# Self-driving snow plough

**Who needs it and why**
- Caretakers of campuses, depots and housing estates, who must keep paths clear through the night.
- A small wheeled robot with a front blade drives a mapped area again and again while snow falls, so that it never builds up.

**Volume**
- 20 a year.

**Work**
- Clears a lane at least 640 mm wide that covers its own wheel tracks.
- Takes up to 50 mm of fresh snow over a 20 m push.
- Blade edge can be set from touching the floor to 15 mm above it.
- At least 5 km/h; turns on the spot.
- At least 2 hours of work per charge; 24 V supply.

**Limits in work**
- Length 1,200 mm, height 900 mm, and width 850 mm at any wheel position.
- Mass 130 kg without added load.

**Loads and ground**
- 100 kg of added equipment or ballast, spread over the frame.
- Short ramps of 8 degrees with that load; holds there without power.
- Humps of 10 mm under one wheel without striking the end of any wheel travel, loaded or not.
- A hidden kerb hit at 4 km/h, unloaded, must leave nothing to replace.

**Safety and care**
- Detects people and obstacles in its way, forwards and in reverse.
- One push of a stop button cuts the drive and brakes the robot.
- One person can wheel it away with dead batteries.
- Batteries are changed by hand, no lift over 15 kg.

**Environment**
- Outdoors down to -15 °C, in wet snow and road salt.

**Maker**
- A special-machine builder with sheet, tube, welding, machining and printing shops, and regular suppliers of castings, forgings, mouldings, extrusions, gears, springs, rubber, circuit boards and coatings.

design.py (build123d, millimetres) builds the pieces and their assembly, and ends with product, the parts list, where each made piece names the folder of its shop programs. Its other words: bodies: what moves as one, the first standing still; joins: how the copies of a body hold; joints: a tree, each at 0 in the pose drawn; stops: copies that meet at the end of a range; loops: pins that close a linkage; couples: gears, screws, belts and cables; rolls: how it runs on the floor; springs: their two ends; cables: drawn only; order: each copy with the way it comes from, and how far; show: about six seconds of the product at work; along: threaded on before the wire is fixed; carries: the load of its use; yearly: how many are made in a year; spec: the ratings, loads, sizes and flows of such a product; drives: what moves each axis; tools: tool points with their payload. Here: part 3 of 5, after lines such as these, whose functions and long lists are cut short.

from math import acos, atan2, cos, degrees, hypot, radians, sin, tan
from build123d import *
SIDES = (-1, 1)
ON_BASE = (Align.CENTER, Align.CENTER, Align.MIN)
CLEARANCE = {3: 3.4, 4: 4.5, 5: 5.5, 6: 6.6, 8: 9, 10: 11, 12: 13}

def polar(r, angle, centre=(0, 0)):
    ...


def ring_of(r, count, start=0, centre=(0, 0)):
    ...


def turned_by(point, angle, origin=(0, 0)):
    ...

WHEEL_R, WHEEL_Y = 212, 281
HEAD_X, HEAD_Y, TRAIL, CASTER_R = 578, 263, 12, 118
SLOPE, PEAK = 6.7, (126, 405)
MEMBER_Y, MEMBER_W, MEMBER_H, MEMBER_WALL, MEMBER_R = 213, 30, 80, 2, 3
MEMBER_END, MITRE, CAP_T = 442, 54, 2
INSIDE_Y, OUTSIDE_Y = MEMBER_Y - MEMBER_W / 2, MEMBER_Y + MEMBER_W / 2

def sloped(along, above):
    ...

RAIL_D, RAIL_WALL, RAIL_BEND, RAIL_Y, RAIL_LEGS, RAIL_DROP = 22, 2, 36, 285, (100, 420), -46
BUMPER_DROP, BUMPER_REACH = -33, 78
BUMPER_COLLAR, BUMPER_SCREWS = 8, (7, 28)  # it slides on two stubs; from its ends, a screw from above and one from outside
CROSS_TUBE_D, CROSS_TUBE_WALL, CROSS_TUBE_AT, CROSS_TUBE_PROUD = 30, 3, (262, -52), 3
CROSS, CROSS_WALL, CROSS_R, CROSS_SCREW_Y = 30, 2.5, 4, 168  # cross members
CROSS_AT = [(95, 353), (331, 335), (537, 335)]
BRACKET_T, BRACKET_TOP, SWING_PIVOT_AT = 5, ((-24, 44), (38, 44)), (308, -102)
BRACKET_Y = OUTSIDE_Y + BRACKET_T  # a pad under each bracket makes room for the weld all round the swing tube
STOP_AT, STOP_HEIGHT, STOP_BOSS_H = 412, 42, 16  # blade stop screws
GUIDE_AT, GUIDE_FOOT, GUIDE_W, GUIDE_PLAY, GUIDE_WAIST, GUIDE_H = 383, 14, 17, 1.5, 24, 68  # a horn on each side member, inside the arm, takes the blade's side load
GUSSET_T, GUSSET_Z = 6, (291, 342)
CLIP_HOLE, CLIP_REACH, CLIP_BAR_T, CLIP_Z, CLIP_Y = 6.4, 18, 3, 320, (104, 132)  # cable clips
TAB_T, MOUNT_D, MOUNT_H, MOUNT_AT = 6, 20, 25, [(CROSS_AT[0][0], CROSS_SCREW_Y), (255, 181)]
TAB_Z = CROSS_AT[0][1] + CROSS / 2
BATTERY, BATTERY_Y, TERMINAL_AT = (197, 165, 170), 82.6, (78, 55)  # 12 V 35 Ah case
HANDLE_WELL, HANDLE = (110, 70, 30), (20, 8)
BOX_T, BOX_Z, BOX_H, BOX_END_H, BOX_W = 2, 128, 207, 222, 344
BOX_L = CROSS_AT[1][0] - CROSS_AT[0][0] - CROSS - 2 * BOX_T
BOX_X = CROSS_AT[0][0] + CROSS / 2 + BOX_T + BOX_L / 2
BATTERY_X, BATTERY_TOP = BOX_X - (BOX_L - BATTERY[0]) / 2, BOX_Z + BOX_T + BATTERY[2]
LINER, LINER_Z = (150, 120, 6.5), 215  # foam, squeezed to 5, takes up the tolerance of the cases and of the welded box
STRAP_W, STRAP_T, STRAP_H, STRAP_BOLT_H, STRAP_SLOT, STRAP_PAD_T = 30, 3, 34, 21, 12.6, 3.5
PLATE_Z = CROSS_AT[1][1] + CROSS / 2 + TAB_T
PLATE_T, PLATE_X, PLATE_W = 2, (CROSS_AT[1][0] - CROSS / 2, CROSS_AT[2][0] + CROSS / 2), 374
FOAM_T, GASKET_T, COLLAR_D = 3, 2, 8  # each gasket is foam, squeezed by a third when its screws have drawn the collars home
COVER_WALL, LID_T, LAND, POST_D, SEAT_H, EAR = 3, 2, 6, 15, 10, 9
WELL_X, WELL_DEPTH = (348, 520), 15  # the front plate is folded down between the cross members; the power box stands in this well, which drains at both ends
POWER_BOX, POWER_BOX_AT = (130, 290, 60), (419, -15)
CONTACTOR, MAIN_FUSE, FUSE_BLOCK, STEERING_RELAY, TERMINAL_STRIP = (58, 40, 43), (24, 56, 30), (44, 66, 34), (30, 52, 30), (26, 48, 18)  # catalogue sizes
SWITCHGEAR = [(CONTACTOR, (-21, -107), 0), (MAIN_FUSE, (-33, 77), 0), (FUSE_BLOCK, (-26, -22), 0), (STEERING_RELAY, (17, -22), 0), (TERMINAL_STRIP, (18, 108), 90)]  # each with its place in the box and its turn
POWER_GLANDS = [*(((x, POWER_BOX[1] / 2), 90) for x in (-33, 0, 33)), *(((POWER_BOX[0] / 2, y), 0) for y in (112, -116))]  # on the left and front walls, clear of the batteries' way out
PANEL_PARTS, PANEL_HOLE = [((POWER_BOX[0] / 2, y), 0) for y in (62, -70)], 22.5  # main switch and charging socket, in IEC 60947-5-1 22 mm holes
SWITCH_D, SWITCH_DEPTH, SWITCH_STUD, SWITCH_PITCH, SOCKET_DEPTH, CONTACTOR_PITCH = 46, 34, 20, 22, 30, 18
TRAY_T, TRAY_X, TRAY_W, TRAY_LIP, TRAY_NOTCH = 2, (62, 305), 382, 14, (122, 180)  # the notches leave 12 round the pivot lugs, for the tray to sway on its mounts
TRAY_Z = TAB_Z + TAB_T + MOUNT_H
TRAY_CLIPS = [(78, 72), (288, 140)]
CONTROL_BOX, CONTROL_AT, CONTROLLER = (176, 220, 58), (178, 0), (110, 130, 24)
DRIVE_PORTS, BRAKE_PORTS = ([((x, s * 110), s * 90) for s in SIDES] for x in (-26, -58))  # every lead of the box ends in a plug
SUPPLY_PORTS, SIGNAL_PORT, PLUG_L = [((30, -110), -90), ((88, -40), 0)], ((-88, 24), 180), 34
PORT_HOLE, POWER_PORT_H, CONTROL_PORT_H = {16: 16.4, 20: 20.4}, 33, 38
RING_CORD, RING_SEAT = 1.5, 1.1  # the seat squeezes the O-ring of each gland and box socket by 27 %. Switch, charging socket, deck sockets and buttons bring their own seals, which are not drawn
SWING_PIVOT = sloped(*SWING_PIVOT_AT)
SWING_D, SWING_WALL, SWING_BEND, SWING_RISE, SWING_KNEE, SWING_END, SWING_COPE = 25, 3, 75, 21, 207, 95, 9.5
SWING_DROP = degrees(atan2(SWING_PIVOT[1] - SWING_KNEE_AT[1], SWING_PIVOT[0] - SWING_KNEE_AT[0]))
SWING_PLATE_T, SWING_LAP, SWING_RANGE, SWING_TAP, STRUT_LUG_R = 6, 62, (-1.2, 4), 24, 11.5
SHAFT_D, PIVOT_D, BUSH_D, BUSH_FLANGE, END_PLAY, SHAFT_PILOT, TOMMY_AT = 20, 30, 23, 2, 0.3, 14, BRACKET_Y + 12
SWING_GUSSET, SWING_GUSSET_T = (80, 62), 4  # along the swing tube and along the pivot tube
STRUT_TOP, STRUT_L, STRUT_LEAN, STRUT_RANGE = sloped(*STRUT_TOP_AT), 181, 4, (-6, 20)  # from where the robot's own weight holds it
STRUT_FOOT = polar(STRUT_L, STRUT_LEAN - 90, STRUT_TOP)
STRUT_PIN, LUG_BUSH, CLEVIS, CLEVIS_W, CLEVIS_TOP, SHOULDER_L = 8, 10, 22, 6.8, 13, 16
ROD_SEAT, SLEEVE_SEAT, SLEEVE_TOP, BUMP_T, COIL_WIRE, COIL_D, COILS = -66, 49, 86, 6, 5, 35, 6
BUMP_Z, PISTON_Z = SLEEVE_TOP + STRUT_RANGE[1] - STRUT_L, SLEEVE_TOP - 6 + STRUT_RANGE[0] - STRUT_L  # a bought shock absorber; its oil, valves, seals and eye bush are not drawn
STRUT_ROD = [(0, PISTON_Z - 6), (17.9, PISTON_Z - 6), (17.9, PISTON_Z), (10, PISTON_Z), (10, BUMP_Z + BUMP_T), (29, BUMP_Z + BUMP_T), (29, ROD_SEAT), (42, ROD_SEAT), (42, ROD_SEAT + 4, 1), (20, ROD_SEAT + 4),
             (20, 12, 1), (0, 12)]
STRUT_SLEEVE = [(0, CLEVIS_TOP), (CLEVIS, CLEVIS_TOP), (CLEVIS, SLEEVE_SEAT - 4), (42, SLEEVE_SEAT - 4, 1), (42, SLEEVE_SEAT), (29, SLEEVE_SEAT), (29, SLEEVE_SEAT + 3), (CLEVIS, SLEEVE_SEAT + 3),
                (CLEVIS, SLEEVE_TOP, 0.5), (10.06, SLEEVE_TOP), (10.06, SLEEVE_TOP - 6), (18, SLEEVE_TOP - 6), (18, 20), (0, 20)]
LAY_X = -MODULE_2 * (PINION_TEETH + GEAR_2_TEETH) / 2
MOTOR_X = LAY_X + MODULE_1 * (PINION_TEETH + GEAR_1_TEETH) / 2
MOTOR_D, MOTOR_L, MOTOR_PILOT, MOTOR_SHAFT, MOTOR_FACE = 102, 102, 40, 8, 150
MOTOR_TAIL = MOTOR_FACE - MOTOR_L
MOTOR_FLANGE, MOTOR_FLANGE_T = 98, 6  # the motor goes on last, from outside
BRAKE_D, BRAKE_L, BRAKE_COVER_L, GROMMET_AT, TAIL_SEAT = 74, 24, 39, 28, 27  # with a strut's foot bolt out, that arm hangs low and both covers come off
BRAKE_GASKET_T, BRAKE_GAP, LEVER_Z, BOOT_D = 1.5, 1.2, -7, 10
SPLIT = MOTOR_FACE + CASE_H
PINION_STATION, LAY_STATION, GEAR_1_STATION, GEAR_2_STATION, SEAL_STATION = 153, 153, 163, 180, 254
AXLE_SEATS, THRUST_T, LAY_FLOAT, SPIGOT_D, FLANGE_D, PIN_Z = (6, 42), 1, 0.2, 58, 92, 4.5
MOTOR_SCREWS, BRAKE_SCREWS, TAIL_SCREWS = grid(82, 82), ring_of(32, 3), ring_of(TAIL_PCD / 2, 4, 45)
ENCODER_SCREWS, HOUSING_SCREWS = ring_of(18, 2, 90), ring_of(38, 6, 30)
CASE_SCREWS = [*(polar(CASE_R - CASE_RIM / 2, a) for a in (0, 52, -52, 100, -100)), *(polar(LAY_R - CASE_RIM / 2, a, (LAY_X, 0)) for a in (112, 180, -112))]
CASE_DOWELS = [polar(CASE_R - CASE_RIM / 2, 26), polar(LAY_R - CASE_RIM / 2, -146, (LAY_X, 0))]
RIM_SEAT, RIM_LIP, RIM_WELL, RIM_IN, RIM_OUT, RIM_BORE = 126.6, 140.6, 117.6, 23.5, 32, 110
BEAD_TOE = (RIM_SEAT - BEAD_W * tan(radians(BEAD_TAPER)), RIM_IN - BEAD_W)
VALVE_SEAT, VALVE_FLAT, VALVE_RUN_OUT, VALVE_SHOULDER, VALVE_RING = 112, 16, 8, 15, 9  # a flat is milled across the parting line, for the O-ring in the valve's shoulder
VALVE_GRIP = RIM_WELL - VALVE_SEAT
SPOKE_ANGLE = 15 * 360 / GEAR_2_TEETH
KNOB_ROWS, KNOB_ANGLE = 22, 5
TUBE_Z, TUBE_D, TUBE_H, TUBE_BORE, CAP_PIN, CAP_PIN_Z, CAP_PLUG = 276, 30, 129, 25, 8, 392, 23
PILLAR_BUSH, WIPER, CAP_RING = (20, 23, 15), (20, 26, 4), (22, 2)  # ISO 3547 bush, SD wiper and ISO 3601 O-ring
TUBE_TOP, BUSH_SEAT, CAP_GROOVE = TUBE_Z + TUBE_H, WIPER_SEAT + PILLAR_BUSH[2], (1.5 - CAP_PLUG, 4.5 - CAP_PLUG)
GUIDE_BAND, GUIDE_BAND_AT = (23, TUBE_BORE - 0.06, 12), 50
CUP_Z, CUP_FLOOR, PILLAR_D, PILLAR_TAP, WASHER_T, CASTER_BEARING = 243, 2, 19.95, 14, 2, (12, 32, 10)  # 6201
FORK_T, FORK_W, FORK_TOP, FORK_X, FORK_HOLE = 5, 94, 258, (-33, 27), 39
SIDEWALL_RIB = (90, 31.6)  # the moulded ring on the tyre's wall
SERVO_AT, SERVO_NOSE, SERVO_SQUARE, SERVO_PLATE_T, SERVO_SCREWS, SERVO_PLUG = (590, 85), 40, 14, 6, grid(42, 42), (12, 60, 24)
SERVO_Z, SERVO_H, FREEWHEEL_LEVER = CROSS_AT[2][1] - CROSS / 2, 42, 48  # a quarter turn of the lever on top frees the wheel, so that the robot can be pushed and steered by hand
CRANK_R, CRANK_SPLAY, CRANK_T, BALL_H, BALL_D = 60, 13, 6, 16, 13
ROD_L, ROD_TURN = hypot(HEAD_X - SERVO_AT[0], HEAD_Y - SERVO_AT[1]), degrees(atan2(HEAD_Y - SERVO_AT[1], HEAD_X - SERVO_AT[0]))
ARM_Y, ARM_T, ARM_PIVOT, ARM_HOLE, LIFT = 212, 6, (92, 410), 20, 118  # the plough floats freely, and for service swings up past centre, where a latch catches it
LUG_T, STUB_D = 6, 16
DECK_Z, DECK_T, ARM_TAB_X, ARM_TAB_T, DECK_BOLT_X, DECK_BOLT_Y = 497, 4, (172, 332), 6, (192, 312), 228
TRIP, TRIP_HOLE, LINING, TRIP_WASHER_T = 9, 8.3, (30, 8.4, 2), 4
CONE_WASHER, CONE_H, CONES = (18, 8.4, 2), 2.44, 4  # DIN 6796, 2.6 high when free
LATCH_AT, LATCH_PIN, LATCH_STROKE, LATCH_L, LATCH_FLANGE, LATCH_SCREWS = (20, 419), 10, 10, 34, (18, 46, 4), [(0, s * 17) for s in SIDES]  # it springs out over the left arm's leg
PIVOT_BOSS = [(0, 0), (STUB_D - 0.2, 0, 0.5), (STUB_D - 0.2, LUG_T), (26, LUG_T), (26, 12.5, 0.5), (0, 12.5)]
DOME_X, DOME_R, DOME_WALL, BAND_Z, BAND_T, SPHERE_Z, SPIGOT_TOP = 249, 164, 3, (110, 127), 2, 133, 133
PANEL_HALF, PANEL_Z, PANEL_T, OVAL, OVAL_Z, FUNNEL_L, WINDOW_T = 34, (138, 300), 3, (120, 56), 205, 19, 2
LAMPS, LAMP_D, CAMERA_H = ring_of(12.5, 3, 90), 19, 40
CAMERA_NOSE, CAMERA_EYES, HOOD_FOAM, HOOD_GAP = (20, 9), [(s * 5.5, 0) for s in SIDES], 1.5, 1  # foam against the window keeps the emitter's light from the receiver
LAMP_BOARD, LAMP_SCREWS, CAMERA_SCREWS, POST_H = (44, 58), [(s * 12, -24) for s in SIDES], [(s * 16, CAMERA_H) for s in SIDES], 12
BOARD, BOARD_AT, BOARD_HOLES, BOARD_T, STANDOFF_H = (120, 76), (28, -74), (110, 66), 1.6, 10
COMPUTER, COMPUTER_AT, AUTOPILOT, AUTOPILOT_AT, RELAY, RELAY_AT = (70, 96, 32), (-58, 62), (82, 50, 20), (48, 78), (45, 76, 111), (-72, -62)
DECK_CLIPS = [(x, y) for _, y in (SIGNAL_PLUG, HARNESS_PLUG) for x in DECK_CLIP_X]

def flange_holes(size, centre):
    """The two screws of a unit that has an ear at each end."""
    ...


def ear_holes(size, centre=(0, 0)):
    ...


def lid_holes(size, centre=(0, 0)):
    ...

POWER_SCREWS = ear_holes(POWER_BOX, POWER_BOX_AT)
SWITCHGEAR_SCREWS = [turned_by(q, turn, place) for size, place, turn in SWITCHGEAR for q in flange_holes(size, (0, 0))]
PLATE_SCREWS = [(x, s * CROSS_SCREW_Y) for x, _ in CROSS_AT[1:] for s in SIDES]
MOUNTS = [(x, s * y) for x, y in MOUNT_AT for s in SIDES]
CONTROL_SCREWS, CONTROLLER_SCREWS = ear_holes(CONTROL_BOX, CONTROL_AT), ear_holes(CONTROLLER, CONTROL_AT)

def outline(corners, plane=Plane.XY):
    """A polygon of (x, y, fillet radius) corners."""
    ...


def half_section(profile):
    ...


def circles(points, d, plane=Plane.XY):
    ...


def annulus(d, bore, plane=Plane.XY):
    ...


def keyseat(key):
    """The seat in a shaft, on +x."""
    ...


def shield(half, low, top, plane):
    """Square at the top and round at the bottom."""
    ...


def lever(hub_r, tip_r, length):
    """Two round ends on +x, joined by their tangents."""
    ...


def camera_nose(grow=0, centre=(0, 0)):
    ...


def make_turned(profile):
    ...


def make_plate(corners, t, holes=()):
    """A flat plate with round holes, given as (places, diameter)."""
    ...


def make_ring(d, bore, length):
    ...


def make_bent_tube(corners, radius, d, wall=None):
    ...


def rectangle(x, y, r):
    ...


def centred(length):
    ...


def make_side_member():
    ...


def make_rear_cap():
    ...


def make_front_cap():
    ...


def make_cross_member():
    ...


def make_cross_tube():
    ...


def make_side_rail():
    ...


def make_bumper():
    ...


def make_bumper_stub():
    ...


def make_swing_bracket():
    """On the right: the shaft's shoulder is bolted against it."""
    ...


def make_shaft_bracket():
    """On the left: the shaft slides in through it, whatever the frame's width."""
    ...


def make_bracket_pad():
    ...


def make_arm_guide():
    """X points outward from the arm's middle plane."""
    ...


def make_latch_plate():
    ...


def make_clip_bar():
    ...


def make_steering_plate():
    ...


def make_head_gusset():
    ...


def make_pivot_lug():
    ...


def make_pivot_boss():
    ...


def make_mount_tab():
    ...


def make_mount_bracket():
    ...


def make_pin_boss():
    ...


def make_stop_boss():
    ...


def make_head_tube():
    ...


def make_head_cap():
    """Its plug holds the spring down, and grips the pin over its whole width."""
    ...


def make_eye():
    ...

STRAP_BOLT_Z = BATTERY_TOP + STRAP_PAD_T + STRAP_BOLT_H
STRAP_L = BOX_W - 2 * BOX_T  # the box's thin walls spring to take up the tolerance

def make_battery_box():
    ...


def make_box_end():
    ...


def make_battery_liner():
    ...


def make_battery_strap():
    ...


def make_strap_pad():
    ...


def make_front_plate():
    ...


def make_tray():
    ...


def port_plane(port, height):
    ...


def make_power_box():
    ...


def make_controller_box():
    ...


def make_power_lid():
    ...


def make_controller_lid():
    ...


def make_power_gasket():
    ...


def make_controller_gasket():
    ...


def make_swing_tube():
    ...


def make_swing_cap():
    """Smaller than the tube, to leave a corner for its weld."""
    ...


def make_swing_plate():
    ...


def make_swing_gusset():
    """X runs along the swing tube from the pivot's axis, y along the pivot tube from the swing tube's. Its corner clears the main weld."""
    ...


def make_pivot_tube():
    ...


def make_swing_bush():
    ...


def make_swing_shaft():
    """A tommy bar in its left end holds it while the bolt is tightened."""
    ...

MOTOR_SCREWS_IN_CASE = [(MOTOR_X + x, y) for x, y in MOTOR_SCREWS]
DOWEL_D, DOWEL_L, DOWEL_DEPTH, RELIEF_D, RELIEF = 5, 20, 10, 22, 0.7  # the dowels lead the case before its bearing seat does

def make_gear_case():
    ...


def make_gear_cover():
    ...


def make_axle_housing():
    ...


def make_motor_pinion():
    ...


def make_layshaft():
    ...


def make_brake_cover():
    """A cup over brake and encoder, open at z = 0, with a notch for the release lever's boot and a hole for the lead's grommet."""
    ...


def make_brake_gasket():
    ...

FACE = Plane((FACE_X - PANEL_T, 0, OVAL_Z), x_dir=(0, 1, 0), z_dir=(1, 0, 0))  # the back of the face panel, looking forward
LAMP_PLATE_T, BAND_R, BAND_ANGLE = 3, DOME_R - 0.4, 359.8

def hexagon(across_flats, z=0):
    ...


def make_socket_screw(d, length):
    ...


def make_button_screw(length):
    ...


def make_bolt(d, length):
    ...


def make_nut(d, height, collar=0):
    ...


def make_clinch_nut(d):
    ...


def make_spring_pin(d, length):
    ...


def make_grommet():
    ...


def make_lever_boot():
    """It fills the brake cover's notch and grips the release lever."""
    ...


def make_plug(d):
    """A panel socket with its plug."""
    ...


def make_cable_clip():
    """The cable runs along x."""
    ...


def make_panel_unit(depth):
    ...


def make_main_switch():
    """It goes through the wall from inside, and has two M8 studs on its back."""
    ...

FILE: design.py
def make_latch_body():
    width, length, t = LATCH_FLANGE
    with BuildPart() as p:
        extrude(outline(rectangle(centred(width), centred(length), 6)) - circles(LATCH_SCREWS, CLEARANCE[5]), -t)
        extrude(circles([(0, 0)], width - 1), -LATCH_L)
        extrude(circles([(0, 0)], LATCH_PIN + 0.1), LATCH_STROKE - LATCH_L, mode=Mode.SUBTRACT)
        extrude(outline(rectangle(centred(6.1), centred(6.1), 1)), -LATCH_L, mode=Mode.SUBTRACT)
    return p.part


def make_latch_pin():
    """Its nose is bevelled on the -y side, from which the arm comes; the square stem keeps it so."""
    nose, r = ARM_Y + ARM_T / 2 + 2 - INSIDE_Y + LUG_T, LATCH_PIN / 2
    with BuildPart() as p:
        extrude(circles([(0, 0)], LATCH_PIN, Plane.XY.offset(nose)), 2 * LATCH_STROKE - LATCH_L - nose)
        split(bisect_by=Plane((0, r - 1, nose), z_dir=(0, 1, -1)))
        extrude(outline(rectangle(centred(6), centred(6), 1)), -LATCH_L)
        revolve(half_section([(0, -LATCH_L), (15, -LATCH_L), (15, -LATCH_L - 8), (23, -LATCH_L - 12), (23, -LATCH_L - 20, 3), (0, -LATCH_L - 20)]), Axis.Z)
    return p.part


def make_cone_washer():
    """As pressed. It stands on its inner rim."""
    d, bore, t = CONE_WASHER
    return make_turned([(bore, 0), (bore + 1, 0), (d, CONE_H - t), (d, CONE_H), (d - 1, CONE_H), (bore, t)])


def make_guide_band():
    """Its slit lets it over the plunger's rim, and lets air and grease pass."""
    bore, d, width = GUIDE_BAND
    with BuildPart() as p:
        extrude(annulus(d, bore), width)
        extrude(outline([c[:2] for c in rectangle((0, d), centred(1.5), 0)]), width, mode=Mode.SUBTRACT)
    return p.part


def make_wiper():
    """Its lip is drawn as the pillar spreads it, and points down."""
    _, d, width = WIPER
    return make_turned([(PILLAR_D, 0), (PILLAR_D + 1.2, 0), (d - 3, 1.5), (d - 3, 0), (d, 0), (d, width, 0.4), (PILLAR_D + 1, width), (PILLAR_D + 1, 2), (PILLAR_D, 0.8)])


def make_insert():
    return make_turned([(4, -8), (5, -8), (5, 0), (4, 0)])


def make_tube_plug():
    return make_turned([(20, -12), (24.8, -12, 1), (24.8, 0), (CROSS_TUBE_D - 2, 0), (CROSS_TUBE_D - 2, 2, 1), (0, 2), (0, 0), (20, 0)])


def make_dowel():
    return make_turned([(0, 0), (DOWEL_D, 0, 0.4), (DOWEL_D, DOWEL_L, 0.4), (0, DOWEL_L)])


def make_key(key):
    with BuildPart() as p:
        extrude(keyseat(key), key[1])
    return p.part


def make_bearing_ring(size, outer):
    bore, d, width = size
    race = bore + 0.32 * (d - bore)
    return make_ring(d, race + 0.1, width) if outer else make_ring(race, bore, width)


def make_seal():
    return make_turned([(30, 1), (34, 3), (43, 3), (43, 0), (47, 0), (47, 7, 0.5), (30, 7)])


def make_gland():
    with BuildPart() as p:
        revolve(half_section([(9.2, -8), (16, -8), (16, 0), (21.8, 0), (21.8, 1), (15.2, 1), (15.2, 5.5), (21.2, 5.5), (21.2, 25, 3), (9.2, 25)]), Axis.Z)
        extrude(hexagon(19) - circles([(0, 0)], 9.2), 3.5)
    return p.part


def make_o_ring(d, cord=RING_CORD):
    with BuildPart() as p:
        Torus((d + cord) / 2, cord / 2)
    return p.part


def make_strut_rod():
    with BuildPart() as p:
        revolve(half_section(STRUT_ROD), Axis.Z)
        extrude(circles([(0, 0)], STRUT_PIN + 0.2, Plane.XZ), CLEVIS, both=True, mode=Mode.SUBTRACT)
    return p.part


def make_strut_sleeve():
    """The damper's tube on its clevis, whose ear on +y is tapped."""
    half = CLEVIS_W / 2
    with BuildPart() as p:
        extrude(shield(CLEVIS / 2, -CLEVIS / 2, CLEVIS_TOP + 4, Plane.XZ), CLEVIS / 2, both=True)
        revolve(half_section(STRUT_SLEEVE), Axis.Z)
        extrude(outline([(-half - 3, -13), (half + 3, -13), (half, -7), (half, CLEVIS_TOP), (-half, CLEVIS_TOP), (-half, -7)], Plane.YZ), CLEVIS, both=True, mode=Mode.SUBTRACT)
        extrude(circles([(0, 0)], 6, Plane.XZ), CLEVIS, both=True, mode=Mode.SUBTRACT)
        extrude(circles([(0, 0)], STRUT_PIN + 0.05, Plane.XZ.offset(CLEVIS / 2)), -SHOULDER_L, mode=Mode.SUBTRACT)
    return p.part


def make_rear_spring():
    """With its ends ground flat."""
    length = STRUT_L + ROD_SEAT - SLEEVE_SEAT
    with BuildPart() as p:
        with BuildLine() as path:
            Helix(length / COILS, length, COIL_D / 2)
        sweep(circles([(0, 0)], COIL_WIRE, Plane(path.line @ 0, z_dir=path.line % 0)), path.wire(), is_frenet=True)
        Box(2 * COIL_D, 2 * COIL_D, length, align=ON_BASE, mode=Mode.INTERSECT)
    return p.part


def make_shoulder_screw():
    with BuildPart() as p:
        revolve(half_section([(0, -SHOULDER_L - 11), (6, -SHOULDER_L - 11, 0.5), (6, -SHOULDER_L), (STRUT_PIN - 0.02, -SHOULDER_L), (STRUT_PIN - 0.02, 0), (13, 0), (13, 5.5, 0.5), (0, 5.5)]), Axis.Z)
        extrude(hexagon(4, 5.5), -3, mode=Mode.SUBTRACT)
    return p.part


SERVO_END = FORK_TOP - SERVO_Z


def make_servo_case():
    """It stands on z = 0 with its bearing nose down, its motor along +y, and its two plugs and the freewheel lever along -y."""
    x, reach, z = SERVO_PLUG
    with BuildPart() as p:
        revolve(half_section([(22.1, SERVO_END + 5), (SERVO_NOSE - 6, SERVO_END + 5, 1), (SERVO_NOSE - 6, -12), (SERVO_NOSE, -9), (SERVO_NOSE, 0), (72, 0), (72, SERVO_H, 3), (0, SERVO_H),
                              (0, 30.1), (54, 30.1), (54, 17.9), (22.1, 17.9)]), Axis.Z)
        extrude(circles([(0, z)], 44, Plane.XZ.offset(-28)), -74)
        extrude(outline(rectangle(centred(48), (-40, -28), 3), Plane.XY.offset(8)), 32)
        extrude(circles([(s * x, z) for s in SIDES], 15, Plane.XZ.offset(40)), reach - 40)
        extrude(circles([(0, 0)], 14, Plane.XY.offset(SERVO_H)), 6)
        extrude(Plane.XY.offset(SERVO_H + 6) * lever(9, 6, FREEWHEEL_LEVER).rotate(Axis.Z, -90), 5)
        extrude(circles(SERVO_SCREWS, 6), 12, mode=Mode.SUBTRACT)
    return p.part


def make_servo_output():
    with BuildPart() as p:
        revolve(half_section([(0, SERVO_END - 26), (12, SERVO_END - 26, 1), (12, SERVO_END), (22, SERVO_END), (22, 18), (52, 18), (52, 30), (0, 30)]), Axis.Z)
        extrude(outline(rectangle(centred(SERVO_SQUARE), centred(SERVO_SQUARE), 1.5), Plane.XY.offset(SERVO_END)), 0.5 - CRANK_T)
    return p.part


def make_ball_stud():
    with BuildPart() as p:
        revolve(half_section([(0, -17), (8, -17, 0.7), (8, 0), (7, 4), (7, BALL_H), (0, BALL_H)]), Axis.Z)
        extrude(hexagon(11), 4)
        with Locations((0, 0, BALL_H)):
            Sphere(BALL_D / 2)
    return p.part


def make_track_rod():
    """Along x, between the middles of its two ball sockets."""
    with BuildPart() as p:
        revolve(outline([(0, 0), (0, 6.5), (35, 6.5), (35, 4), (ROD_L - 35, 4), (ROD_L - 35, 6.5), (ROD_L, 6.5), (ROD_L, 0)]), Axis.X)
        with Locations((0, 0, 0), (ROD_L, 0, 0)):
            Sphere(10, rotation=(0, 0, 90))
            Sphere(BALL_D / 2 + 0.04, rotation=(0, 0, 90), mode=Mode.SUBTRACT)
        extrude(circles([(0, 0), (ROD_L, 0)], 22, Plane.XY.offset(-4.5)), -10, mode=Mode.SUBTRACT)
    return p.part


MOTOR_TAPS = BRAKE_SCREWS + TAIL_SCREWS


def make_motor_stator():
    """Magnet can between two end bells, with a square flange, tie bolts, brush caps and the lead's outlet. The face is at z = 0."""
    with BuildPart() as p:
        revolve(half_section([(8.1, -MOTOR_L), (MOTOR_D, -MOTOR_L, 1), (MOTOR_D, -76), (92, -76), (92, -16), (MOTOR_D, -16), (MOTOR_D, 0, 1), (MOTOR_PILOT - 0.05, 0),
                              (MOTOR_PILOT - 0.05, 2.5, 0.5), (8.1, 2.5), (8.1, -14), (70, -14), (70, -90), (8.1, -90)]), Axis.Z)
        extrude(circles(ring_of(48.5, 2, 90), 4, Plane.XY.offset(-16)), -60)
        for s in SIDES:
            extrude(circles([(0, -86)], 16, Plane.XZ.offset(s * 48)), s * 6)
        extrude(circles([(0, -86)], 14, Plane.YZ.offset(48)), 10)
        extrude(outline(rectangle(centred(MOTOR_FLANGE), centred(MOTOR_FLANGE), 8)) - circles([(0, 0)], 70) - circles(MOTOR_SCREWS, CLEARANCE[6]), -MOTOR_FLANGE_T)
        extrude(circles(MOTOR_TAPS, 4, Plane.XY.offset(-MOTOR_L)), 10, mode=Mode.SUBTRACT)
    return p.part


def make_motor_rotor():
    tail, nose = -MOTOR_L - BRAKE_L - 7, PINION_STATION - MOTOR_FACE + 20
    with BuildPart() as p:
        revolve(half_section([(0, tail), (MOTOR_SHAFT, tail, 0.4), (MOTOR_SHAFT, -89.9), (28, -89.9), (28, -76), (68, -76, 5), (68, -18, 5), (14, -18), (14, -14.1),
                              (MOTOR_SHAFT, -14.1), (MOTOR_SHAFT, nose, 0.4), (0, nose)]), Axis.Z)
        extrude(circles([(0, PINION_STATION - MOTOR_FACE + PIN_Z)], 3, Plane.XZ), 10, both=True, mode=Mode.SUBTRACT)
    return p.part


def make_brake_coil():
    with BuildPart() as p:
        revolve(half_section([(20, -BRAKE_L), (BRAKE_D, -BRAKE_L, 1), (BRAKE_D, 0), (20, 0), (20, -3.75), (56, -3.75), (56, -8.25), (20, -8.25)]), Axis.Z)
        extrude(circles([(0, LEVER_Z)], 5, Plane.YZ.offset(-34)), -46)
        with Locations((-84, 0, LEVER_Z)):
            Sphere(9)
        extrude(circles(BRAKE_SCREWS, CLEARANCE[4]), -BRAKE_L, mode=Mode.SUBTRACT)
        extrude(circles(ENCODER_SCREWS, 3, Plane.XY.offset(-BRAKE_L)), 7, mode=Mode.SUBTRACT)
    return p.part


def make_brake_disc():
    return make_turned([(MOTOR_SHAFT - 0.04, -16), (18, -16), (18, -8), (54, -8), (54, -4), (18, -4), (18, -1), (MOTOR_SHAFT - 0.04, -1)])


def make_encoder_body():
    with BuildPart() as p:
        extrude(annulus(44, 21), -6)
        extrude(circles(ENCODER_SCREWS, CLEARANCE[3]), -6, mode=Mode.SUBTRACT)
    return p.part


def make_rear_tyre():
    """Rows of knobs that take turns: one on the crown with two on the shoulders and two on the walls, then two beside the crown with two between shoulders and walls."""
    middle, r = 174, 30
    with BuildPart() as p:
        with BuildSketch(Plane.XZ):
            with BuildLine():
                toe = (BEAD_TOE[0], BEAD_TOE[1] + 1)
                for radius, wall in (r, [toe, (RIM_SEAT, RIM_IN - 1.5), (RIM_SEAT + 1.5, RIM_IN), (RIM_LIP - 3, RIM_IN), (RIM_LIP + 2, r - 2), (152, r)]), (r - 6, [toe, (RIM_LIP, toe[1]), (154, r - 6)]):
                    for s in SIDES:
                        Polyline(*[(x, s * z) for x, z in wall], (middle, s * radius))
                    ThreePointArc((middle, radius), (middle + radius, 0), (middle, -radius))
            make_face()
        revolve(axis=Axis.Z)
        knobs = []
        for angle, width, height, row in [(0, 22, WHEEL_R - middle, 0), *((s * a, w, h, k) for s in SIDES for a, w, h, k in ((50, 12, 36.5, 0), (27, 13, 37.6, 0.5), (72, 10, 35, 0.5), (90, 8, 33.5, 0)))]:
            block = outline([turned_by(c, angle, (middle, 0)) for c in ((r - 4, -width / 2 - 1), (height, -width / 2), (height, width / 2), (r - 4, width / 2 + 1))], Plane.XZ)
            knob = Solid.revolve(block, KNOB_ANGLE, Axis.Z)
            knobs += [knob.rotate(Axis.Z, (k + row) * 360 / KNOB_ROWS) for k in range(KNOB_ROWS)]
        add(knobs)
    return p.part


def make_valve():
    """It goes straight through the rim from the hub's side; its nut lies in the well."""
    with BuildPart() as p:
        add(make_bent_tube([(0, 0, 10), (0, 0, 21), (30, 0, 27)], 7, 6))
        revolve(half_section([(0, -5), (8, -5, 0.5), (8, VALVE_GRIP + RING_SEAT), (VALVE_RING + 3.4, VALVE_GRIP + RING_SEAT), (VALVE_RING + 3.4, VALVE_GRIP),
                              (VALVE_SHOULDER, VALVE_GRIP), (VALVE_SHOULDER, 9, 0.5), (11, 9), (11, 12), (0, 12)]), Axis.Z)
        extrude(circles([(0, 0)], 9, Plane((26, 0, 26.2), z_dir=(5, 0, 1))), 12)
    return p.part


def make_valve_nut():
    with BuildPart() as p:
        extrude(hexagon(10) - circles([(0, 0)], 8), 4)
    return p.part


def make_caster_tyre():
    half = [(CASTER_R, 3), (CASTER_R - 3, 3), (CASTER_R - 3, 5.5), (CASTER_R - 0.3, 5.5), (CASTER_R - 2, 12), (CASTER_R - 5, 11.5), (CASTER_R - 6, 14), (CASTER_R - 3, 14.5),
            (CASTER_R - 7.5, 21), (CASTER_R - 10, 19.5), (CASTER_R - 11.5, 21.5), (CASTER_R - 9.5, 23), (98, 30, 20), (80, 34, 30), (64, 30), (62.8, 28.1), (49.3, 21.8), (49.3, 14), (64, 20), (84, 27, 14), (106, 12, 10)]
    with BuildPart() as p:
        revolve(outline(half + [(c[0], -c[1], *c[2:]) for c in half[::-1]], Plane.XZ), Axis.Z)
        for s in SIDES:
            revolve(circles([(SIDEWALL_RIB[0], s * SIDEWALL_RIB[1])], 2.4, Plane.XZ), Axis.Z)
        sipes = []
        for s in SIDES:
            sipe = Solid.revolve(outline([(CASTER_R + 1, s * 4), (CASTER_R - 2.5, s * 4), (CASTER_R - 5, s * 13), (CASTER_R - 10.3, s * 21), (99, s * 27.5), (99, s * 38), (CASTER_R + 1, s * 38)], Plane.XZ), 1.5, Axis.Z)
            sipes += [sipe.rotate(Axis.Z, k * 10 + 2.5 * s) for k in range(36)]
        add(sipes, mode=Mode.SUBTRACT)
    return p.part

def make_battery():
    with BuildPart() as p:
        Box(*BATTERY, align=ON_BASE)
        fillet(p.edges(), 4)
        top = Plane.XY.offset(BATTERY[2])
        extrude(outline(rectangle(centred(HANDLE_WELL[0]), centred(HANDLE_WELL[1]), 8), top), -HANDLE_WELL[2], mode=Mode.SUBTRACT)
        extrude(outline(rectangle(centred(HANDLE_WELL[0] + 10), centred(HANDLE[0]), 2), top), -HANDLE[1])
        extrude(circles([(TERMINAL_AT[0], s * TERMINAL_AT[1]) for s in SIDES], 16, Plane.XY.offset(BATTERY[2])), 12)
    return p.part


def make_rubber_mount():
    return make_turned([(0, -10), (6, -10, 0.5), (6, 0), (MOUNT_D, 0), (MOUNT_D, MOUNT_H), (6, MOUNT_H), (6, MOUNT_H - 9), (0, MOUNT_H - 9)])


def make_eared_unit(size, holes, d, terminals=()):
    """A cased unit with a screw ear at each hole, and terminals or sockets as (x, y, z, length, width, height)."""
    with BuildPart() as p:
        extrude(outline(rectangle(centred(size[0]), centred(size[1]), 3)), size[2])
        for x, y in holes:
            extrude(outline(rectangle((x - 6, x + 6), (y - 8, y + 6) if y > 0 else (y - 6, y + 8), 2)), 3)
        extrude(circles(holes, CLEARANCE[d]), 3, mode=Mode.SUBTRACT)
        for x, y, z, *block in terminals:
            with Locations((x, y, z)):
                Box(*block)
    return p.part


def make_controller():
    return make_eared_unit(CONTROLLER, ear_holes(CONTROLLER), 4, [(-30, -44, 30, 48, 12, 12), (-30, 44, 30, 48, 12, 12), (30, 0, 30, 12, 120, 12)])


def make_contactor():
    """A sealed can that lies on its side bracket, with two M5 terminals on its +x end and the plug of coil and mirror contact beside them."""
    length, d, height = CONTACTOR
    end = Plane.YZ.shift_origin((0, 0, height - d / 2)).offset(length / 2)
    with BuildPart() as p:
        add(make_eared_unit((length - 16, d, 10), flange_holes(CONTACTOR, (0, 0)), 4))
        extrude(circles([(0, 0)], d, end), -length)
        extrude(circles([(s * CONTACTOR_PITCH / 2, 0) for s in SIDES], 11, end), 6)
        extrude(outline(rectangle(centred(12), (9, 16), 1), end), 8)
    return p.part


def make_fuse_holder(size):
    """With the cover that snaps over its fuses."""
    return make_eared_unit((*size[:2], size[2] - 4), flange_holes(size, (0, 0)), 4, [(0, 0, size[2] - 2, size[0] - 6, size[1] - 8, 4)])


def make_steering_relay():
    """A cube that is plugged into its wired socket."""
    width, length, height = STEERING_RELAY
    return make_eared_unit((width, length, 4), flange_holes(STEERING_RELAY, (0, 0)), 4, [(0, s * (length / 4 - 1), 2 + height / 2, width - 2 - 2 * s, length / 2 - 2, height - 4) for s in SIDES])


def make_terminal_strip():
    width, length, height = TERMINAL_STRIP
    return make_eared_unit((width, length, height - 3), flange_holes(TERMINAL_STRIP, (0, 0)), 4, [(0, 5 * (k - 4), height - 1.5, width - 6, 3.5, 3) for k in range(9)])


def make_computer():
    """With the two stub antennas of its modem."""
    with BuildPart() as p:
        add(make_eared_unit(COMPUTER, flange_holes(COMPUTER, (0, 0)), 3, [(38, y, 16, 6, 14, 9) for y in (-36, -16, 16)]))
        extrude(circles([(-24, s * 32) for s in SIDES], 10, Plane.XY.offset(COMPUTER[2])), 55)
    return p.part


def make_safety_relay():
    return make_eared_unit(RELAY, flange_holes(RELAY, (0, 0)), 3, [(0, s * 28, RELAY[2] + 3, 40, 10, 6) for s in SIDES])


def make_autopilot():
    return make_plate(rectangle(centred(AUTOPILOT[0]), centred(AUTOPILOT[1]), 6), AUTOPILOT[2])


def make_damping_pad():
    return make_plate(rectangle(centred(AUTOPILOT[0] - 6), centred(AUTOPILOT[1] - 6), 4), 6)


def make_antenna():
    return make_turned([(0, -9), (6, -9, 0.5), (6, 0), (64, 0, 1), (64, 20, 8), (0, 20)])


def make_standoff():
    with BuildPart() as p:
        extrude(hexagon(5.5), STANDOFF_H)
        extrude(circles([(0, 0)], 3), -DECK_T)
        extrude(circles([(0, 0)], 3, Plane.XY.offset(STANDOFF_H)), -7, mode=Mode.SUBTRACT)
    return p.part


def make_stop_button():
    return make_turned([(0, -46), (20, -46), (20, -20), (22, -20), (22, 0), (30, 0), (30, 8), (18, 8), (18, 14), (40, 14), (40, 24, 4), (0, 24)])


def make_lens():
    return make_turned([(0, -9.5), (8, -9.5), (LAMP_D, -LAMP_PLATE_T - 0.5), (LAMP_D, 0), (21, 0), (21, 1), (14, 3), (0, 4)])


def make_camera():
    """Emitter and receiver look out of one nose, which reaches to the window."""
    length = POST_H + FUNNEL_L - HOOD_GAP
    with BuildPart() as p:
        extrude(outline(rectangle(centred(40), centred(16), 3)), -2)
        extrude(outline(rectangle(centred(20), centred(16), 3)), -12)
        extrude(camera_nose(), length)
        extrude(circles(CAMERA_EYES, 6, Plane.XY.offset(length)), -0.5, mode=Mode.SUBTRACT)
        extrude(circles([(x, 0) for x, _ in CAMERA_SCREWS], 3.2), -2, mode=Mode.SUBTRACT)
    return p.part


# ======== Places
def at(x=0, y=0, z=0, turn=0):
    return Location((x, y, z), (0, 0, turn))


def facing(x, y, z, side):
    """Z points out to that side, x forward."""
    return Location((x, y, z), (-90 * side, 0, 0))


def upright(point, y, t, turn=0):
    """For a plate drawn in the side view, with its middle plane at y."""
    return Location((point[0], y + t / 2, point[1]), (90, 0, 0)) * at(turn=turn)


def drive(side, station, place=(0, 0), turn=0):
    return facing(0, 0, WHEEL_R, side) * at(*place, station, turn)


def wheel(side, z=0, place=(0, 0)):
    return drive(side, WHEEL_Y, turn=SPOKE_ANGLE) * at(*place, z)


def head(side, z, turn=0):
    return at(HEAD_X, side * HEAD_Y, z, turn)


def caster(side, z, place=(0, 0)):
    return facing(HEAD_X - TRAIL, side * HEAD_Y, CASTER_R, -1) * at(turn=-33) * at(*place, z)


def strut(side, z):
    return Location((STRUT_FOOT[0], side * MEMBER_Y, STRUT_FOOT[1]), (0, -STRUT_LEAN, 0)) * at(z=z)


def servo(side, z):
    return at(SERVO_AT[0], side * SERVO_AT[1], z)


def ball(axis, side):
    """The end of a crank or steering arm that turns about this place."""
    return axis * at(*polar(CRANK_R, side * CRANK_SPLAY))


def outward(point, side, y):
    return facing(point[0], side * y, point[1], side)


OVER = Location((0, 0, 0), (180, 0, 0))
FORWARD = Location((0, 0, 0), (0, 90, 0))
MEMBER = Location((PEAK[0], 0, PEAK[1]), (0, SLOPE, 0))
DOME = at(DOME_X, 0, DECK_Z)
FACE_BACK = DOME * FACE.location
LAMP_PLATE = FACE_BACK * at(z=-FUNNEL_L)
PLATE_TOP, TRAY_TOP, ARM_OUT = PLATE_Z + PLATE_T, TRAY_Z + TRAY_T, ARM_Y + ARM_T / 2
AXLE_STATIONS = [SPLIT + z for z in AXLE_SEATS]
BUMPER = MEMBER * at(MEMBER_END + CAP_T + BUMPER_COLLAR, 0, BUMPER_DROP)
CLIP_BAR_X = CROSS_AT[0][0] - CROSS / 2 - CLIP_BAR_T
POWER, CONTROL = at(*POWER_BOX_AT, PLATE_TOP - WELL_DEPTH), at(*CONTROL_AT, TRAY_TOP)
GEAR_SEATS = [POWER * at(*place, SEAT_H, turn) for _, place, turn in SWITCHGEAR]
GLANDS = [POWER * port_plane(g, POWER_PORT_H).location for g in POWER_GLANDS]
SWITCH, SOCKET = (POWER * port_plane(g, POWER_PORT_H).location for g in PANEL_PARTS)
DRIVE_PLUGS, BRAKE_PLUGS, (PLUS_PLUG, MINUS_PLUG), (COMMAND_PLUG,) = ([CONTROL * port_plane(g, CONTROL_PORT_H).location for g in ports] for ports in (DRIVE_PORTS, BRAKE_PORTS, SUPPLY_PORTS, [SIGNAL_PORT]))
CLIPS = [*(at(CLIP_BAR_X, s * y, CLIP_Z) * FORWARD * OVER for s in SIDES for y in CLIP_Y), *(at(*q, TRAY_Z) * OVER for q in TRAY_CLIPS), *(DOME * at(*q, -DECK_T) * OVER for q in DECK_CLIPS)]
LID_POSTS = [box * at(*q, size[2] + GASKET_T) for box, size in ((POWER, POWER_BOX), (CONTROL, CONTROL_BOX)) for q in lid_holes(size)]
SEATS = [*(POWER * at(*q, SEAT_H) for q in SWITCHGEAR_SCREWS), *(at(*q, TRAY_TOP + SEAT_H) for q in CONTROLLER_SCREWS)]
EARS = [at(*q, z) for places, z in ((POWER_SCREWS, PLATE_TOP - WELL_DEPTH), (CONTROL_SCREWS, TRAY_TOP)) for q in places]
LINERS = [*(facing(BOX_X, s * (BOX_W / 2 - BOX_T), LINER_Z, -s) for s in SIDES), *(at(BOX_X + BOX_L / 2, s * BATTERY_Y, LINER_Z) * FORWARD * OVER for s in SIDES)]
PIVOT_FACE = INSIDE_Y - LUG_T + PIVOT_BOSS[-1][1]
LATCH, CONES_Y = outward(LATCH_AT, 1, INSIDE_Y - LUG_T), ARM_OUT + LINING[2] + TRIP_WASHER_T

if __name__ == "__main__":
    from functools import cache

    @cache
    def part(make, *sizes):
        return make(*sizes)

    assembly = Compound(children=[
        *[MEMBER * at(y=s * MEMBER_Y) * part(make_side_member) for s in SIDES],  # Side member
        *[MEMBER * Location((0, s * MEMBER_Y, 0), (0, MITRE - 90, 0)) * part(make_rear_cap) for s in SIDES],  # Rear cap
        *[MEMBER * at(MEMBER_END, s * MEMBER_Y) * FORWARD * part(make_front_cap) for s in SIDES],  # Front cap
        *[at(x, 0, z) * part(make_cross_member) for x, z in CROSS_AT],  # Cross member
        outward(sloped(*CROSS_TUBE_AT), 1, -OUTSIDE_Y - CROSS_TUBE_PROUD) * part(make_cross_tube),  # Cross tube-1
        *[outward(sloped(*CROSS_TUBE_AT), s, OUTSIDE_Y + CROSS_TUBE_PROUD) * part(make_tube_plug) for s in SIDES],  # Tube plug
        *[MEMBER * Location((0, s * INSIDE_Y, RAIL_DROP), (90 - 90 * s, 0, 0)) * part(make_side_rail) for s in SIDES],  # Side rail
        *[BUMPER * at(-BUMPER_COLLAR, s * MEMBER_Y) * FORWARD * part(make_bumper_stub) for s in SIDES],  # Bumper stub
        BUMPER * part(make_bumper),  # Bumper-1
        *[BUMPER * place * part(make_socket_screw, 6, 16) for s in SIDES for place in (at(BUMPER_SCREWS[0], s * MEMBER_Y, RAIL_D / 2), facing(BUMPER_SCREWS[1], s * (MEMBER_Y + RAIL_D / 2), 0, s))],  # Bumper screw
        *[upright(SWING_PIVOT, s * (OUTSIDE_Y + BRACKET_T / 2), BRACKET_T, -SLOPE) * part(make_bracket_pad) for s in SIDES],  # Bracket pad
        upright(SWING_PIVOT, -BRACKET_Y - BRACKET_T / 2, BRACKET_T, -SLOPE) * part(make_swing_bracket),  # Swing bracket-1
        upright(SWING_PIVOT, BRACKET_Y + BRACKET_T / 2, BRACKET_T, -SLOPE) * part(make_shaft_bracket),  # Shaft bracket-1
        *[MEMBER * at(GUIDE_AT, s * ARM_Y, 0, 90 - 90 * s) * Plane.YZ.offset(-GUSSET_T / 2).location * part(make_arm_guide) for s in SIDES],  # Arm guide
        upright((0, 0), INSIDE_Y - LUG_T / 2, LUG_T) * part(make_latch_plate),  # Latch plate-1
        LATCH * part(make_latch_body),  # Latch body-1
        LATCH * part(make_latch_pin),  # Latch pin-1
        *[LATCH * at(*q, -LATCH_FLANGE[2]) * OVER * part(make_socket_screw, 5, 10) for q in LATCH_SCREWS],  # Latch screw
        at(z=SERVO_Z - SERVO_PLATE_T) * part(make_steering_plate),  # Steering plate-1
        at(CLIP_BAR_X, 0, CLIP_Z) * Plane.YZ.location * part(make_clip_bar),  # Clip bar-1
        *[place * part(make_cable_clip) for place in CLIPS],  # Cable clip
        *[head(s, z + GUSSET_T * (s > 0)) * (OVER if s > 0 else at()) * part(make_head_gusset) for s in SIDES for z in GUSSET_Z],  # Head gusset
        *[head(s, TUBE_Z) * part(make_head_tube) for s in SIDES],  # Head tube
        *[head(s, TUBE_TOP) * part(make_head_cap) for s in SIDES],  # Head cap
        *[head(s, TUBE_TOP) * part(make_eye) for s in SIDES],  # Eye
        *[upright(ARM_PIVOT, s * (INSIDE_Y - LUG_T / 2), LUG_T) * part(make_pivot_lug) for s in SIDES],  # Pivot lug
        *[outward(ARM_PIVOT, s, INSIDE_Y - LUG_T) * part(make_pivot_boss) for s in SIDES],  # Pivot boss
        *[facing(STRUT_TOP[0], s * MEMBER_Y + k * 10.2, STRUT_TOP[1], k) * part(make_pin_boss) for s in SIDES for k in (s, -s)],  # Pin boss
        *[MEMBER * at(STOP_AT, s * MEMBER_Y) * part(make_stop_boss) for s in SIDES],  # Stop boss
        *[at(x, s * CROSS_SCREW_Y, z + CROSS / 2, 90 - 90 * s) * part(make_mount_tab) for s in SIDES for x, z in CROSS_AT],  # Mount tab
        *[at(MOUNT_AT[1][0], s * MOUNT_AT[1][1], TAB_Z, 90 - 90 * s) * part(make_mount_bracket) for s in SIDES],  # Mount bracket
        at(BOX_X, 0, BOX_Z) * part(make_battery_box),  # Battery box-1
        *[Plane.YZ.offset(x).location * at(y=BOX_Z) * part(make_box_end) for x in (BOX_X - BOX_L / 2 - BOX_T, BOX_X + BOX_L / 2)],  # Box end
        *[outward((BOX_X, STRAP_BOLT_Z), s, BOX_W / 2) * part(make_clinch_nut, 6) for s in SIDES],  # Clinch nut
        *[place * part(make_battery_liner) for place in LINERS],  # Battery liner
        *[at(BATTERY_X, s * BATTERY_Y, BOX_Z + BOX_T) * part(make_battery) for s in SIDES],  # Battery
        at(BOX_X, 0, BATTERY_TOP - 0.5) * part(make_strap_pad),  # Strap pad-1
        at(BOX_X, 0, BATTERY_TOP + STRAP_PAD_T) * part(make_battery_strap),  # Battery strap-1
        *[facing(BOX_X, s * (STRAP_L / 2 - STRAP_T), STRAP_BOLT_Z, -s) * part(make_socket_screw, 6, 10) for s in SIDES],  # Strap screw
        at(z=PLATE_Z) * part(make_front_plate),  # Front plate-1
        *[at(*q, PLATE_TOP) * part(make_button_screw, 10) for q in PLATE_SCREWS],  # Plate screw
        *[at(*q, TAB_Z + TAB_T) * part(make_rubber_mount) for q in MOUNTS],  # Rubber mount
        at(z=TRAY_Z) * part(make_tray),  # Tray-1
        *[at(*q, TRAY_TOP) * part(make_button_screw, 10) for q in MOUNTS],  # Tray screw
        POWER * part(make_power_box),  # Power box-1
        POWER * at(z=POWER_BOX[2]) * part(make_power_gasket),  # Power gasket-1
        POWER * at(z=POWER_BOX[2] + GASKET_T) * part(make_power_lid),  # Power lid-1
        GEAR_SEATS[0] * part(make_contactor),  # Contactor-1
        GEAR_SEATS[1] * part(make_fuse_holder, MAIN_FUSE),  # Main fuse-1
        GEAR_SEATS[2] * part(make_fuse_holder, FUSE_BLOCK),  # Fuse holder-1
        GEAR_SEATS[3] * part(make_steering_relay),  # Steering relay-1
        GEAR_SEATS[4] * part(make_terminal_strip),  # Terminal strip-1
        SWITCH * at(z=-COVER_WALL) * part(make_main_switch),  # Main switch-1
        SOCKET * part(make_panel_unit, SOCKET_DEPTH),  # Charging socket-1
        *[place * part(make_ring, 30, 22, 6) for place in (SWITCH, SOCKET * at(z=-COVER_WALL - 6))],  # Panel nut
        CONTROL * part(make_controller_box),  # Controller box-1
        CONTROL * at(z=CONTROL_BOX[2]) * part(make_controller_gasket),  # Controller gasket-1
        CONTROL * at(z=CONTROL_BOX[2] + GASKET_T) * part(make_controller_lid),  # Controller lid-1
        CONTROL * at(z=SEAT_H) * part(make_controller),  # Motor controller-1
        *[place * part(make_insert) for place in SEATS],  # Seat insert
        *[place * at(z=3) * part(make_socket_screw, 4, 10) for place in SEATS],  # Seat screw
        *[place * part(make_insert) for place in LID_POSTS],  # Lid insert
        *[place * at(z=LID_T) * part(make_socket_screw, 4, 10) for place in LID_POSTS],  # Lid screw
        *[place * at(z=-PLATE_T) * OVER * part(make_clinch_nut, 4) for place in EARS],  # Ear nut
        *[place * at(z=4) * part(make_socket_screw, 4, 8) for place in EARS],  # Ear screw
        *[place * part(make_gland) for place in GLANDS],  # Gland
        *[place * at(z=-RING_SEAT / 2) * part(make_o_ring, 16) for place in (*GLANDS, *BRAKE_PLUGS, COMMAND_PLUG)],  # Gland ring
        *[place * at(z=-RING_SEAT / 2) * part(make_o_ring, 20) for place in (*DRIVE_PLUGS, PLUS_PLUG, MINUS_PLUG)],  # Socket ring
        *[place * at(z=-COVER_WALL) * OVER * part(make_nut, 16, 5) for place in GLANDS],  # Gland nut
        *[place * part(make_plug, 20) for place in DRIVE_PLUGS],  # Drive plug
        PLUS_PLUG * part(make_plug, 20),  # Plus plug-1
        MINUS_PLUG * part(make_plug, 20),  # Minus plug-1
        *[place * at(z=-COVER_WALL) * OVER * part(make_nut, 20, 5) for place in (*DRIVE_PLUGS, PLUS_PLUG, MINUS_PLUG)],  # Power nut
        *[place * part(make_plug, 16) for place in BRAKE_PLUGS],  # Brake plug
        COMMAND_PLUG * part(make_plug, 16),  # Command plug-1
        *[place * at(z=-COVER_WALL) * OVER * part(make_nut, 16, 5) for place in (*BRAKE_PLUGS, COMMAND_PLUG)],  # Signal nut
        *[MEMBER * at(STOP_AT, s * MEMBER_Y, STOP_HEIGHT - 6.4) * part(make_bolt, 10, 40) for s in SIDES],  # Stop screw
        *[MEMBER * at(STOP_AT, s * MEMBER_Y, STOP_BOSS_H) * part(make_nut, 10, 5) for s in SIDES],  # Stop nut

        outward(SWING_PIVOT, 1, 0) * part(make_swing_shaft),  # Swing shaft-1
        outward(SWING_PIVOT, -1, BRACKET_Y + BRACKET_T) * part(make_ring, 20, 10.5, 2),  # Swing washer-1
        outward(SWING_PIVOT, -1, BRACKET_Y + BRACKET_T + 2) * part(make_bolt, 10, 20),  # Swing bolt-1
        *[outward(SWING_PIVOT, s, BUSH_FLANGE + END_PLAY) * part(make_pivot_tube) for s in SIDES],  # Pivot tube
        *[place * part(make_swing_bush) for s in SIDES for place in (outward(SWING_PIVOT, s, END_PLAY), outward(SWING_PIVOT, s, BRACKET_Y - END_PLAY) * OVER)],  # Swing bush
        *[upright(SWING_PIVOT, s * MEMBER_Y, 0) * part(make_swing_tube) for s in SIDES],  # Swing tube
        *[upright((0, WHEEL_R), s * MEMBER_Y, 0, -SWING_RISE) * at(SWING_END) * FORWARD * part(make_swing_cap) for s in SIDES],  # Swing cap
        *[upright(SWING_PIVOT, s * MEMBER_Y, 0, 180 + SWING_DROP) * Rot(90 * s, 0, 0) * at(z=-SWING_GUSSET_T / 2) * part(make_swing_gusset) for s in SIDES],  # Swing gusset
        *[upright((0, WHEEL_R), s * MEMBER_Y, SWING_PLATE_T, -SWING_RISE) * part(make_swing_plate) for s in SIDES],  # Swing plate
        *[outward(STRUT_FOOT, s, MEMBER_Y - SWING_PLATE_T / 2) * part(make_ring, LUG_BUSH + 0.02, STRUT_PIN + 0.04, SWING_PLATE_T) for s in SIDES],  # Lug bush
        *[strut(s, STRUT_L) * part(make_strut_rod) for s in SIDES],  # Strut rod
        *[strut(s, 0) * at(turn=90 + 90 * s) * part(make_strut_sleeve) for s in SIDES],  # Strut sleeve
        *[strut(s, STRUT_L + BUMP_Z) * part(make_ring, 24, 10, BUMP_T) for s in SIDES],  # Bump ring
        *[strut(s, SLEEVE_SEAT) * part(make_rear_spring) for s in SIDES],  # Rear spring
        *[outward(STRUT_TOP, s, MEMBER_Y + 18) * part(make_bolt, 8, 50) for s in SIDES],  # Strut top bolt
        *[outward(STRUT_TOP, s, MEMBER_Y - 18) * OVER * part(make_nut, 8, 6.8, 2.4) for s in SIDES],  # Strut top nut
        *[outward(STRUT_FOOT, s, MEMBER_Y + CLEVIS / 2) * part(make_shoulder_screw) for s in SIDES],  # Strut foot bolt

        *[drive(s, MOTOR_FACE) * part(make_gear_case) for s in SIDES],  # Gear case
        *[drive(s, SPLIT) * part(make_gear_cover) for s in SIDES],  # Gear cover
        *[drive(s, SPLIT) * part(make_axle_housing) for s in SIDES],  # Axle housing
        *[drive(s, SPLIT - DOWEL_DEPTH, q) * part(make_dowel) for s in SIDES for q in CASE_DOWELS],  # Case dowel
        *[drive(s, MOTOR_FACE, q) * OVER * part(make_socket_screw, 5, 55) for s in SIDES for q in CASE_SCREWS],  # Case screw
        *[drive(s, SPLIT + 26, q) * part(make_socket_screw, 6, 25) for s in SIDES for q in HOUSING_SCREWS],  # Housing screw
        *[drive(s, MOTOR_FACE - MOTOR_FLANGE_T, q) * OVER * part(make_socket_screw, 6, 16) for s in SIDES for q in MOTOR_SCREWS_IN_CASE],  # Motor screw
        *[drive(s, MOTOR_FACE, (MOTOR_X, 0)) * part(make_motor_stator) for s in SIDES],  # Motor stator
        *[drive(s, MOTOR_FACE, (MOTOR_X, 0)) * part(make_motor_rotor) for s in SIDES],  # Motor rotor
        *[drive(s, PINION_STATION, (MOTOR_X, 0)) * part(make_motor_pinion) for s in SIDES],  # Motor pinion
        *[drive(s, PINION_STATION + PIN_Z, (MOTOR_X, 0)) * Rot(90, 0, 0) * part(make_spring_pin, 3, 14) for s in SIDES],  # Pinion pin
        *[drive(s, MOTOR_TAIL, (MOTOR_X, 0)) * part(make_brake_coil) for s in SIDES],  # Brake coil
        *[drive(s, MOTOR_TAIL, (MOTOR_X, 0)) * part(make_brake_disc) for s in SIDES],  # Brake disc
        *[drive(s, MOTOR_TAIL, (MOTOR_X, 0)) * part(make_lever_boot) for s in SIDES],  # Lever boot
        *[drive(s, MOTOR_TAIL - BRAKE_L, (MOTOR_X + x, y)) * OVER * part(make_socket_screw, 4, 30) for s in SIDES for x, y in BRAKE_SCREWS],  # Brake screw
        *[drive(s, MOTOR_TAIL - BRAKE_L, (MOTOR_X, 0)) * part(make_encoder_body) for s in SIDES],  # Encoder body
        *[drive(s, MOTOR_TAIL - BRAKE_L - 6, (MOTOR_X, 0)) * part(make_ring, 20, MOTOR_SHAFT + 0.06, 5) for s in SIDES],  # Encoder ring
        *[drive(s, MOTOR_TAIL - BRAKE_L - 6, (MOTOR_X + x, y)) * OVER * part(make_socket_screw, 3, 10) for s in SIDES for x, y in ENCODER_SCREWS],  # Encoder screw
        *[drive(s, MOTOR_TAIL - BRAKE_GASKET_T, (MOTOR_X, 0)) * part(make_brake_gasket) for s in SIDES],  # Brake gasket
        *[drive(s, MOTOR_TAIL - BRAKE_GAP, (MOTOR_X, 0)) * part(make_brake_cover) for s in SIDES],  # Brake cover
        *[drive(s, MOTOR_TAIL - BRAKE_GAP - GROMMET_AT, (MOTOR_X + MOTOR_D / 2, 0)) * FORWARD * part(make_grommet) for s in SIDES],  # Grommet
        *[drive(s, MOTOR_TAIL - BRAKE_GAP - TAIL_SEAT, (MOTOR_X + x, y)) * OVER * part(make_socket_screw, 4, 35) for s in SIDES for x, y in TAIL_SCREWS],  # Tail screw
        *[drive(s, LAY_STATION, (LAY_X, 0)) * part(make_layshaft) for s in SIDES],  # Layshaft
